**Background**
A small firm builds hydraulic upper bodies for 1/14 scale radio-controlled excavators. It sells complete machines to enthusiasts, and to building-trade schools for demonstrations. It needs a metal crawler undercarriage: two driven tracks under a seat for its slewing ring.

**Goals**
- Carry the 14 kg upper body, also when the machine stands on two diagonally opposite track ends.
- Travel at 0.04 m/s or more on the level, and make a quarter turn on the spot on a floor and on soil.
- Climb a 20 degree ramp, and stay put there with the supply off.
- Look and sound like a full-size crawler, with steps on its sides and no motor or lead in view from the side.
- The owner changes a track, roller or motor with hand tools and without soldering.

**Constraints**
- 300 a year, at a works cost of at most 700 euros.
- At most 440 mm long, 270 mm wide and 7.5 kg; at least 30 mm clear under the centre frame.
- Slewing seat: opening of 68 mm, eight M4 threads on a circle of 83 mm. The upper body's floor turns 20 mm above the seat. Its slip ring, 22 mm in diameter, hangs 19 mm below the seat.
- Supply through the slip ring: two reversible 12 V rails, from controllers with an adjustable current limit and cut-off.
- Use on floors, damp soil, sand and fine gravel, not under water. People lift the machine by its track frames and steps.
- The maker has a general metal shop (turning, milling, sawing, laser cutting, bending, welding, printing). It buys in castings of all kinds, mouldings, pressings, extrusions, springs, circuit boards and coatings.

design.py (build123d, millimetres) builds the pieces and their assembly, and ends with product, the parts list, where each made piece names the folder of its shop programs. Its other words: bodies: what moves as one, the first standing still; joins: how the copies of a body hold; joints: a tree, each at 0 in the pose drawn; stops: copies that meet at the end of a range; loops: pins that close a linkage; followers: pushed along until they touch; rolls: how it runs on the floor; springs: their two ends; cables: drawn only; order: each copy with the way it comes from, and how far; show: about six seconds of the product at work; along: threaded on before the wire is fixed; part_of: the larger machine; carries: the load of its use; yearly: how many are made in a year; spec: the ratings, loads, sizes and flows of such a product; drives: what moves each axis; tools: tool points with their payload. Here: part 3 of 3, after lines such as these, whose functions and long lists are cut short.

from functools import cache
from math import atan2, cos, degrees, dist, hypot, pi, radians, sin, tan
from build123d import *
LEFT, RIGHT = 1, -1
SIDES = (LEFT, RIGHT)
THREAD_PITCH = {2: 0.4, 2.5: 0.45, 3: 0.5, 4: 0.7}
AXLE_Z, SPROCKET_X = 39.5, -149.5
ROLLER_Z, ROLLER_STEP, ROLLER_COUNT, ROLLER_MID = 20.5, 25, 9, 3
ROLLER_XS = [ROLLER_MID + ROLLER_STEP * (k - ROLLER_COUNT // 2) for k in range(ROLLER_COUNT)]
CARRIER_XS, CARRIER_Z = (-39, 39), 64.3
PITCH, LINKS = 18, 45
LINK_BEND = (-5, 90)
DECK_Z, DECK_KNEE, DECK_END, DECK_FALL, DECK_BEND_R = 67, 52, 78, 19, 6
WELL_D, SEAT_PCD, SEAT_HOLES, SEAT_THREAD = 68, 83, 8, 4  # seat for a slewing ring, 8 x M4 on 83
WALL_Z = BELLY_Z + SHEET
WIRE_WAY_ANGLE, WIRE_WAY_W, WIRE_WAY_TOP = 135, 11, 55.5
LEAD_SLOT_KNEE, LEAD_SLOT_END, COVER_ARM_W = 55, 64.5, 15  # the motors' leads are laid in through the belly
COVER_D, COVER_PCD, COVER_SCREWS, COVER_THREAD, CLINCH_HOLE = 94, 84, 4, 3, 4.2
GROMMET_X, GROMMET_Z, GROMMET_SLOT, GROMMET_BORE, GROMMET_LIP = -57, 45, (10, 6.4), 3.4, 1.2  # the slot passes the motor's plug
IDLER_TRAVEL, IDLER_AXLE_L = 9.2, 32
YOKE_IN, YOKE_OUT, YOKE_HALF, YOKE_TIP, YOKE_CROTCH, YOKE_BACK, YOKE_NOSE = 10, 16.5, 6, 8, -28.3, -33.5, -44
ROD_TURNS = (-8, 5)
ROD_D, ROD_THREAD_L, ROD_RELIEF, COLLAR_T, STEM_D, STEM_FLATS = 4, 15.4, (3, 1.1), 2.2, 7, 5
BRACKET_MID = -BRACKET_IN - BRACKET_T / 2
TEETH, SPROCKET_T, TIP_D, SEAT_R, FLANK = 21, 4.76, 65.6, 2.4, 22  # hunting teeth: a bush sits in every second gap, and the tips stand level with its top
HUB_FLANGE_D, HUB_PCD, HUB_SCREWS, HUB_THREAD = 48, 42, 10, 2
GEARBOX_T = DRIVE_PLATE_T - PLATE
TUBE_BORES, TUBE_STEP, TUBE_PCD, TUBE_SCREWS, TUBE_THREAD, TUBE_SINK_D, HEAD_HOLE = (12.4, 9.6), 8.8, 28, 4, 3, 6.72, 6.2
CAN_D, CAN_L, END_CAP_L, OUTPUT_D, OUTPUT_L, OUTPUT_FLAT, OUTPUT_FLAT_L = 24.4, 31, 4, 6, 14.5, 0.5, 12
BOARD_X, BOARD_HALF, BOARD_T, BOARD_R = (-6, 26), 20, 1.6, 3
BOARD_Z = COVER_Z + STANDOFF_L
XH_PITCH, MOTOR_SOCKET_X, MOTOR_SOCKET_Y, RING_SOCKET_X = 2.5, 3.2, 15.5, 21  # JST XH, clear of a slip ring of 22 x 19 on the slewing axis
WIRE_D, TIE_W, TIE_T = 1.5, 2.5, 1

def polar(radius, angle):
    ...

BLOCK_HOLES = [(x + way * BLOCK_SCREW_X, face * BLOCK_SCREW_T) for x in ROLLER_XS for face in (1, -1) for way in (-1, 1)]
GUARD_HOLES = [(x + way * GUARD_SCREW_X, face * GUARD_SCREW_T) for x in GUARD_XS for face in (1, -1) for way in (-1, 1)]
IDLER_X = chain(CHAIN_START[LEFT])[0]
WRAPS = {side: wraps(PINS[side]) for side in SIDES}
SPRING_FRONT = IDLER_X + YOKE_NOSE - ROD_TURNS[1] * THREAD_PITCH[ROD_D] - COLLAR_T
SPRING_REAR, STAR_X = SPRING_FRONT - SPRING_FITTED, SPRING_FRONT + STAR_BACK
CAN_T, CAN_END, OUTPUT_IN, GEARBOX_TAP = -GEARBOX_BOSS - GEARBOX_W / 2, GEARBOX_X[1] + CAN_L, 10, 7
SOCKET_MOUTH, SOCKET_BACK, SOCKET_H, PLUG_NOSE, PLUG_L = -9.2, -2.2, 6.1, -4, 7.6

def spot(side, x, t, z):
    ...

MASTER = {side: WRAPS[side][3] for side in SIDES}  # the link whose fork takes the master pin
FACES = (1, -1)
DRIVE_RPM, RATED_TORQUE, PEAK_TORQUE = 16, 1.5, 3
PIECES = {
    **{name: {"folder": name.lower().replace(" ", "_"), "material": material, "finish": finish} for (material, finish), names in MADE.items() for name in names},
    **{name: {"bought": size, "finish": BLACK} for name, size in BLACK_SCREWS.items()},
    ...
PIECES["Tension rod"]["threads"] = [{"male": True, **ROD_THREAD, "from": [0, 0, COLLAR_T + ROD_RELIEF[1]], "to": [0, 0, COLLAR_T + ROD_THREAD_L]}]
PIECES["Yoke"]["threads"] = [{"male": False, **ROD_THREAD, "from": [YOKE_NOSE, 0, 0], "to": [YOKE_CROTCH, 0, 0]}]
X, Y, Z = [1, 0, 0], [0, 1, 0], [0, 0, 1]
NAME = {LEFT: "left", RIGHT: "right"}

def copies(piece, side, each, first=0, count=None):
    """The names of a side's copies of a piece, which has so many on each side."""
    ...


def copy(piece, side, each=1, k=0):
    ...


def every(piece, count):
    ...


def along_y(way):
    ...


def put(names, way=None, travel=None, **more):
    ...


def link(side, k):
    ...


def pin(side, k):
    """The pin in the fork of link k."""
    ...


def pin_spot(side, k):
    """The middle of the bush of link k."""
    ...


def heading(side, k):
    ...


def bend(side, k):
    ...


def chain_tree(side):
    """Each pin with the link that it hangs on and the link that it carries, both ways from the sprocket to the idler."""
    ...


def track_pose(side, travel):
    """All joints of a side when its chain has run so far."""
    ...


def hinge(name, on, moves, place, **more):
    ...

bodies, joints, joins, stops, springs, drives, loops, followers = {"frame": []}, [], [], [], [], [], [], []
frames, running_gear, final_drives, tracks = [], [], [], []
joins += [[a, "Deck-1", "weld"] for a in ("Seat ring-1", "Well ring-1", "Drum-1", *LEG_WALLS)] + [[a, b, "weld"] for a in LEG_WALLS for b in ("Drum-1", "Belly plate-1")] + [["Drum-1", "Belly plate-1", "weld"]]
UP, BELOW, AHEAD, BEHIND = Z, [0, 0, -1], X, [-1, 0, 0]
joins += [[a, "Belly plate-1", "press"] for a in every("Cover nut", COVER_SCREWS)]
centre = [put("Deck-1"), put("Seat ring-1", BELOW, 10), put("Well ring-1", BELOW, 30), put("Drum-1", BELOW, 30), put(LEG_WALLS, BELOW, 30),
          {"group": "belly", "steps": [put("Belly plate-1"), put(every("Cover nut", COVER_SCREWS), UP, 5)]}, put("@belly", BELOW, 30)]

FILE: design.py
for s in SIDES:
    n, out, inward = NAME[s], along_y(s), along_y(-s)
    one = lambda piece: copy(piece, s)
    channel, guides = f"Track frame {n}-1", copies("Idler guide", s, 2)
    skirts = [one("Idler skirt left"), one("Idler skirt right")]

    # Track frame, tabbed together and TIG welded in a jig, with a gauge block in the guides' grooves. The drive plate is welded on the sprocket's side,
    # and the deck in stitches that keep clear of the carrier brackets.
    joins += [[a, channel, "weld"] for a in (*map(one, ("Spring bulkhead", "Roller plate", "Front flange", "Rear flange")), "Deck-1", "Belly plate-1")]
    joins += [[one("Front flange"), a, "weld"] for a in (*guides, one("Guide roof"), one("Roller plate"))] + [[one("Guide roof"), a, "weld"] for a in guides]
    joins += [[a, b, "weld"] for a, b in zip(skirts, guides)]
    joins += [[one("Rear flange"), one("Roller plate"), "weld"]] + [[one("Drive plate"), one(a), "weld"] for a in ("Rear flange", "Roller plate")]
    frames.append({"group": f"{n} track frame", "steps": [
        put(channel), put(one("Spring bulkhead"), BELOW, 30), put(one("Roller plate"), BELOW, 20), put(one("Front flange"), AHEAD, 20), put(one("Rear flange"), BEHIND, 20),
        put(guides, AHEAD, 20), put(one("Guide roof"), UP, 20), put(skirts, BELOW, 20), put(one("Drive plate"), BEHIND, 20)]})

    # Idler and tensioner. The recoil unit is built on the bench: the star's screw draws the spring up until its washer meets the rod's end, which fixes the preload.
    # It slides in from the front until its seat meets the bulkhead, and the chain keeps it there.
    # Turning the rod screws the yoke ahead or back and so sets the chain's sag; the spring's friction keeps the setting.
    # The range ends ahead when the idler's axle is half out of the guides, with 1.5 diameters of thread left in the yoke: then a link is taken out.
    outer, inner, spacers = (copies(piece, s, 2) for piece in ("Idler bearing outer ring", "Idler bearing inner ring", "Idler spacer"))
    bodies[f"{n} yoke"] = [*map(one, ("Yoke", "Idler axle", "Idler sleeve")), *inner, *spacers]
    bodies[f"{n} idler"] = [one("Idler"), *outer]
    bodies[f"{n} adjuster"] = [*map(one, ("Tension rod", "Star wheel", "Star washer", "Star screw"))]
    joins += [[a, one("Idler"), "press"] for a in outer]
    joints += [{"name": f"{n} recoil", "type": "slide", "on": "frame", "moves": f"{n} yoke", "at": list(spot(s, IDLER_X, 0, AXLE_Z)), "axis": X, "range": [-IDLER_TRAVEL, 0]},
               {"name": f"{n} tension", "type": "screw", "on": f"{n} yoke", "moves": f"{n} adjuster", "at": list(spot(s, IDLER_X + YOKE_NOSE, 0, AXLE_Z)), "axis": X, "pitch": THREAD_PITCH[ROD_D],
                "range": [360 * turns for turns in ROD_TURNS], "after": {f"{n} recoil": -ROD_TURNS[1] * THREAD_PITCH[ROD_D]}, "holds_by": [one("Recoil spring"), one("Tension rod")]},
               hinge(f"{n} idler", f"{n} yoke", f"{n} idler", spot(s, IDLER_X, 0, AXLE_Z))]
    stops += [{"joint": f"{n} recoil", "at": 0, "between": [one("Star wheel"), one("Spring seat")]}, {"joint": f"{n} recoil", "at": -IDLER_TRAVEL, "between": [one("Tension rod"), one("Spring seat")]},
              {"joint": f"{n} tension", "at": 360 * ROD_TURNS[1], "between": [one("Tension rod"), one("Yoke")]}]
    springs.append({"copy": one("Recoil spring"), "from": ["frame", list(spot(s, SPRING_REAR, 0, AXLE_Z))], "to": [f"{n} adjuster", list(spot(s, SPRING_FRONT, 0, AXLE_Z))]})
    running_gear += [{"group": f"{n} idler wheel", "steps": [put(one("Idler")), put([outer[0], inner[0]], Y, 10), put(one("Idler sleeve"), along_y(RIGHT), 15), put([outer[1], inner[1]], along_y(RIGHT), 10)]},
                     {"group": f"{n} recoil unit", "steps": [put(one("Tension rod")), *[put(one(piece), BEHIND, 55) for piece in ("Recoil spring", "Spring seat", "Star wheel", "Star washer", "Star screw")]]},
                     {"group": f"{n} idler unit", "steps": [put(one("Yoke")), put(f"@{n} idler wheel", AHEAD, 45), put(spacers, AHEAD, 35), put(one("Idler axle"), Y, 40), put(f"@{n} recoil unit", BEHIND, 20)]},
                     put(f"@{n} idler unit", AHEAD, 120)]

    # Each carrier is built on its bracket on the bench, where a straight driver reaches its screw.
    for k, x in enumerate(CARRIER_XS):
        name, bushes, dowels = f"{n} carrier {k + 1}", copies("Carrier bush", s, 4, 2 * k, 2), copies("Bracket dowel", s, 4, 2 * k, 2)
        roller, axle, bracket, washer, screw, foot_screw = (copy(piece, s, 2, k) for piece in ("Carrier roller", "Carrier axle", "Carrier bracket", "Carrier washer", "Carrier screw", "Bracket screw"))
        bodies[name] = [roller, *bushes]
        joints.append(hinge(name, "frame", name, spot(s, x, 0, CARRIER_Z)))
        joins += [[a, roller, "press"] for a in bushes] + [[a, bracket, "press"] for a in dowels]
        running_gear += [{"group": name, "steps": [put(roller), *[put(a, along_y(f), 10) for a, f in zip(bushes, FACES)], put(axle, out, 25)]},
                         {"group": f"{name} unit", "steps": [put(bracket), put(dowels, BELOW, 8), put(f"@{name}", out, 10), put(washer, inward, 5), put(screw, inward, 12)]},
                         put(f"@{name} unit", UP, 20), put(foot_screw, path=[[0, 0, -8], [-5, -s * BRACKET_MID, 0], [0, 0, -30]])]

    # Bottom rollers
    for k, x in enumerate(ROLLER_XS):
        name, roller, axle = f"{n} roller {k + 1}", copy("Bottom roller", s, ROLLER_COUNT, k), copy("Roller axle", s, ROLLER_COUNT, k)
        bushes, blocks = (copies(piece, s, 2 * ROLLER_COUNT, 2 * k, 2) for piece in ("Roller bush", "Roller block"))
        bodies[name] = [roller, *bushes]
        joints.append(hinge(name, "frame", name, spot(s, x, 0, ROLLER_Z)))
        joins += [[a, roller, "press"] for a in bushes] + [[axle, blocks[0], "press"]]
        running_gear += [{"group": name, "steps": [put(roller), *[put(a, along_y(f), 10) for a, f in zip(bushes, FACES)], put(axle, out, 35), *[put(a, along_y(f), 12) for a, f in zip(blocks, FACES)]]},
                         put(f"@{name}", BELOW, 25)]
    running_gear += [put(copies("Block screw", s, len(BLOCK_HOLES)), BELOW, 15), put(copies("Chain guard", s, 4), BELOW, 20), put(copies("Guard screw", s, len(GUARD_HOLES)), BELOW, 20)]
    running_gear += [put(copies("Step", s, 2), out, 10), put(copies("Step screw", s, 4), out, 10)]

    # Final drive, fully floating: the hub runs on the bearing tube and bears the chain's pull, and shaft and slider bring only the torque.
    # Nothing is clamped through the balls, and the gearmotor pulls out at any angle of its shaft. Its plug goes from the frame's window
    # through the grommet's slot, and the lead is laid into the belly's slot from below.
    outer, inner, bolts = copies("Drive bearing outer ring", s, 2), copies("Drive bearing inner ring", s, 2), copies("Sprocket screw", s, HUB_SCREWS)
    bodies[f"{n} sprocket"] = [*map(one, ("Sprocket", "Hub", "Hub cap", "Coupling slider", "Sprocket shaft", "Gearmotor shaft")), *outer, *bolts]
    joins += [[a, one("Hub"), "press"] for a in outer] + [[one("Hub circlip"), one("Bearing tube"), "snap"]]
    joints.append(hinge(f"{n} drive", "frame", f"{n} sprocket", spot(s, SPROCKET_X, 0, AXLE_Z)))
    drives.append({"joint": f"{n} drive", "by": [one("Gearmotor"), one("Gearmotor shaft")], "rated": RATED_TORQUE, "peak": PEAK_TORQUE, "speed": DRIVE_RPM * 360 / 60})
    final_drives += [put([one("Gearmotor"), one("Gearmotor shaft")], inward, 35), put(copies("Gearmotor screw", s, 4), out, 30), put(one("Grommet"), out, 6), put(one("Cable tie"), in_place="tied"),
                     put(f"Drive housing {n}-1", inward, 30), put(copies("Housing screw", s, 3), inward, 35),
                     put(one("Sprocket shaft"), out, 20), put(one("Bearing tube"), out, 35), put(copies("Tube screw", s, TUBE_SCREWS), out, 30),
                     {"group": f"{n} hub", "steps": [put(one("Hub")), put([outer[0], inner[0]], inward, 10), put(one("Hub sleeve"), out, 20), put([outer[1], inner[1]], out, 15),
                                                     put(one("Sprocket"), inward, 10)]},
                     put(f"@{n} hub", out, 30), *[put(one(piece), out, 12) for piece in ("Hub shim", "Hub circlip", "Coupling slider")], put(one("Hub cap"), out, 20), put(bolts, out, 30)]

    # Chain: each link is a body, and a pin on the idler closes the ring.
    first, (top, front, bottom, rear) = WRAPS[s][3], WRAPS[s]
    for k in range(LINKS):
        bodies[f"{n} link {k + 1}"] = [link(s, k), pin(s, k)] + [one("Master clip")] * (k == MASTER[s])
    joins += [[pin(s, k), link(s, k), "press"] for k in range(LINKS) if k != MASTER[s]]
    joints.append(hinge(f"{n} mesh", f"{n} sprocket", f"{n} link {first + 1}", pin_spot(s, first), range=[-360 / TEETH, 0]))
    followers.append({"joint": f"{n} mesh", "between": [link(s, first), one("Sprocket")], "toward": 1})
    for k, parent, child in chain_tree(s):
        limits = sorted((limit - bend(s, k)) * (1 if child == k else -1) for limit in LINK_BEND)
        joints.append(hinge(f"{n} pin {k + 1}", f"{n} link {parent + 1}", f"{n} link {child + 1}", pin_spot(s, k), range=limits, limp=True))
    loops.append({"between": [f"{n} link {front}", f"{n} link {front + 1}"], "at": list(pin_spot(s, front)), "axis": Y})

    # The two runs are pinned on the bench and laid on; the links round each wheel are swung in one by one, and the master pin goes in last.
    for strand, links, lift in (("lower", range(bottom, rear + 1), -1), ("upper", range(top, front + 1), 1)):
        steps = [put(link(s, links[0]))]
        for k in links[1:]:
            steps += [put(link(s, k), heading(s, k), 10), put(pin(s, k - 1), along_y(RIGHT), 20)]
        tracks += [{"group": f"{n} {strand} run", "steps": steps}, put(f"@{n} {strand} run", [-0.2, 0, lift], 25)]
    for links in (range(bottom - 1, front, -1), range(top + LINKS - 1, rear, -1)):
        for k in links:
            swing = {"at": list(pin_spot(s, k + 1)), "axis": Y, "angle": bend(s, k + 1)}
            tracks += [put(link(s, k), [-v for v in heading(s, k + 1)], 12, turn=swing), put(pin(s, k), along_y(RIGHT), 45)]
        tracks.append(put(pin(s, links[-1] - 1), along_y(RIGHT), 45))
    tracks.append(put(one("Master clip"), BEHIND, 4))

# Junction board on the access cover. The gearmotors come with their leads and plugs, so nothing is soldered in the frame.
SOCKETS = [*every("Motor socket", 2), "Slip ring socket-1"]
joins += [[a, "Access cover-1", "press"] for a in every("Standoff", 4)] + [[a, "Junction board-1", "solder"] for a in SOCKETS]
joins += [[f"Motor plug-{k}", f"Motor socket-{k}", "press"] for k in (1, 2)]  # the plugs are held by a friction latch, and pull out by hand
wiring = [{"group": "board", "steps": [put("Junction board-1"), put(SOCKETS, UP, 10)]},
          {"group": "cover", "steps": [put("Access cover-1"), put(every("Standoff", 4), BELOW, 10), put("@board", UP, 10), put(every("Board screw", 4), UP, 12), put(every("Motor plug", 2), BEHIND, 10)]},
          put("@cover", BELOW, 25), put(every("Cover screw", COVER_SCREWS), BELOW, 10)]


def motor_lead(side, pole):
    """From a motor's end cap through tie and grommet, and along the belly's slot and the wire ways to its plug; it drops out of the slot with the cover"""
    cap_x, cap_t, pair_z, floor_z = SPROCKET_X + CAN_END + END_CAP_L / 2, GEARBOX_T + CAN_T + CAN_D / 2, GROMMET_Z + pole * 0.8, WALL_Z + 1.5 + pole * 0.8
    inward, radial, plug_y = along_y(-side), [*polar(1, side * (WIRE_WAY_ANGLE - 180)), 0], side * MOTOR_SOCKET_Y + pole * XH_PITCH / 2
    way = [(spot(side, cap_x, cap_t, AXLE_Z + pole * 0.8), along_y(side)), (spot(side, cap_x + 8, -2, AXLE_Z + 1 + pole * 0.8), X),
           (spot(side, GROMMET_X - 8, -4, pair_z), X), (spot(side, GROMMET_X, -13, pair_z), inward), (spot(side, GROMMET_X, -24, pair_z), inward),
           ((*polar(LEAD_SLOT_KNEE, side * WIRE_WAY_ANGLE), floor_z), radial), ((*polar(WELL_D / 2 - 1, side * WIRE_WAY_ANGLE), floor_z), radial),
           ((MOTOR_SOCKET_X + PLUG_NOSE - PLUG_L, plug_y, BOARD_Z + BOARD_T + SOCKET_H / 2), X)]
    return {"d": WIRE_D, "finish": "red rubber" if pole > 0 else "black rubber", "through": [["frame", list(point), list(heading)] for point, heading in way]}


def run(start, end, seconds):
    """Both chains go from one pair of travels to another: together they drive straight, against each other they steer."""
    count = round(max(abs(b - a) for a, b in zip(start, end)) / SHOW_STEP)
    for k in range(1, count + 1):
        left, right = (a + (b - a) * k / count for a, b in zip(start, end))
        move = {**track_pose(LEFT, left), **track_pose(RIGHT, right), "roll": (left + right) / 2}
        yield {"move": move, "seconds": seconds / count, "steady": True}


UPPER_BODY_KG = 14
SHOW_STEP, STROKE = 3, 60
SHOW = [((0, 0), 0), ((STROKE, STROKE), 1.4), ((STROKE / 2, STROKE / 2), 0.8), ((0, STROKE), 0.8), ((STROKE, 0), 1.4), ((STROKE / 2, STROKE / 2), 0.8), ((0, 0), 0.8)]

product = {
    "name": "Crawler undercarriage for a 1/14 model excavator",
    "yearly": 300,
    "pieces": PIECES,
    "bodies": bodies,
    "joins": joins,
    "joints": joints,
    "stops": stops,
    "loops": loops,
    "followers": followers,
    "springs": springs,
    "drives": drives,
    # Supply: two reversible 12 V rails from the speed controllers in the upper body (which holds the pack, main switch, main fuse and failsafe), down its
    # slip ring to the four-way socket. The controllers are set to limit at 1.1 A, which is the gearbox's 3 N m, and to cut off a jammed track after 5 s
    # at that limit. Each rail goes through a resettable fuse to a two-way socket, and on by a pair of 0.25 mm2 silicone leads to its gearmotor.
    # The worms lock themselves: no brake, encoder or sensor. The fuse holds 0.75 A, over the motor's rated current, and trips by 1.5 A, under its stall current.
    # Travel takes 0.25 A, and a turn on the spot with the upper body on takes 0.6 A on a floor and 0.8 A on soil (2 N m) for 8 s.
    # From its grommet to the well each pair lies in a glass-silicone sleeve; the leads are drawn without it
    "cables": [motor_lead(s, pole) for s in SIDES for pole in (1, -1)],
    "rolls": {"along": X, "wheels": []},  # it runs on its shoes, which the sprockets drive, and has no wheel on the floor
    "order": [*centre, *frames, *[put(f"@{NAME[s]} track frame", path=[[0, s * 8, 0], [0, s * 30, 0]]) for s in SIDES], *final_drives, *running_gear, *wiring, *tracks],
    "show": [frame for (start, _), (end, seconds) in zip(SHOW, SHOW[1:]) for frame in run(start, end, seconds)],
    "part_of": "model excavator",
    "carries": [{"on": ["Deck-1"], "newtons": round(UPPER_BODY_KG * 9.81)}],
    "tools": [{"on": "Deck-1", "at": [0, 0, DECK_Z], "payload_kg": UPPER_BODY_KG}],
    "spec": {"grams": 6000, "volts": 12, "mates": [["Deck-1", f"PCD {SEAT_PCD}"]], "loads": [{"joint": f"{NAME[s]} drive", "newton_metres": PEAK_TORQUE} for s in SIDES]},
}
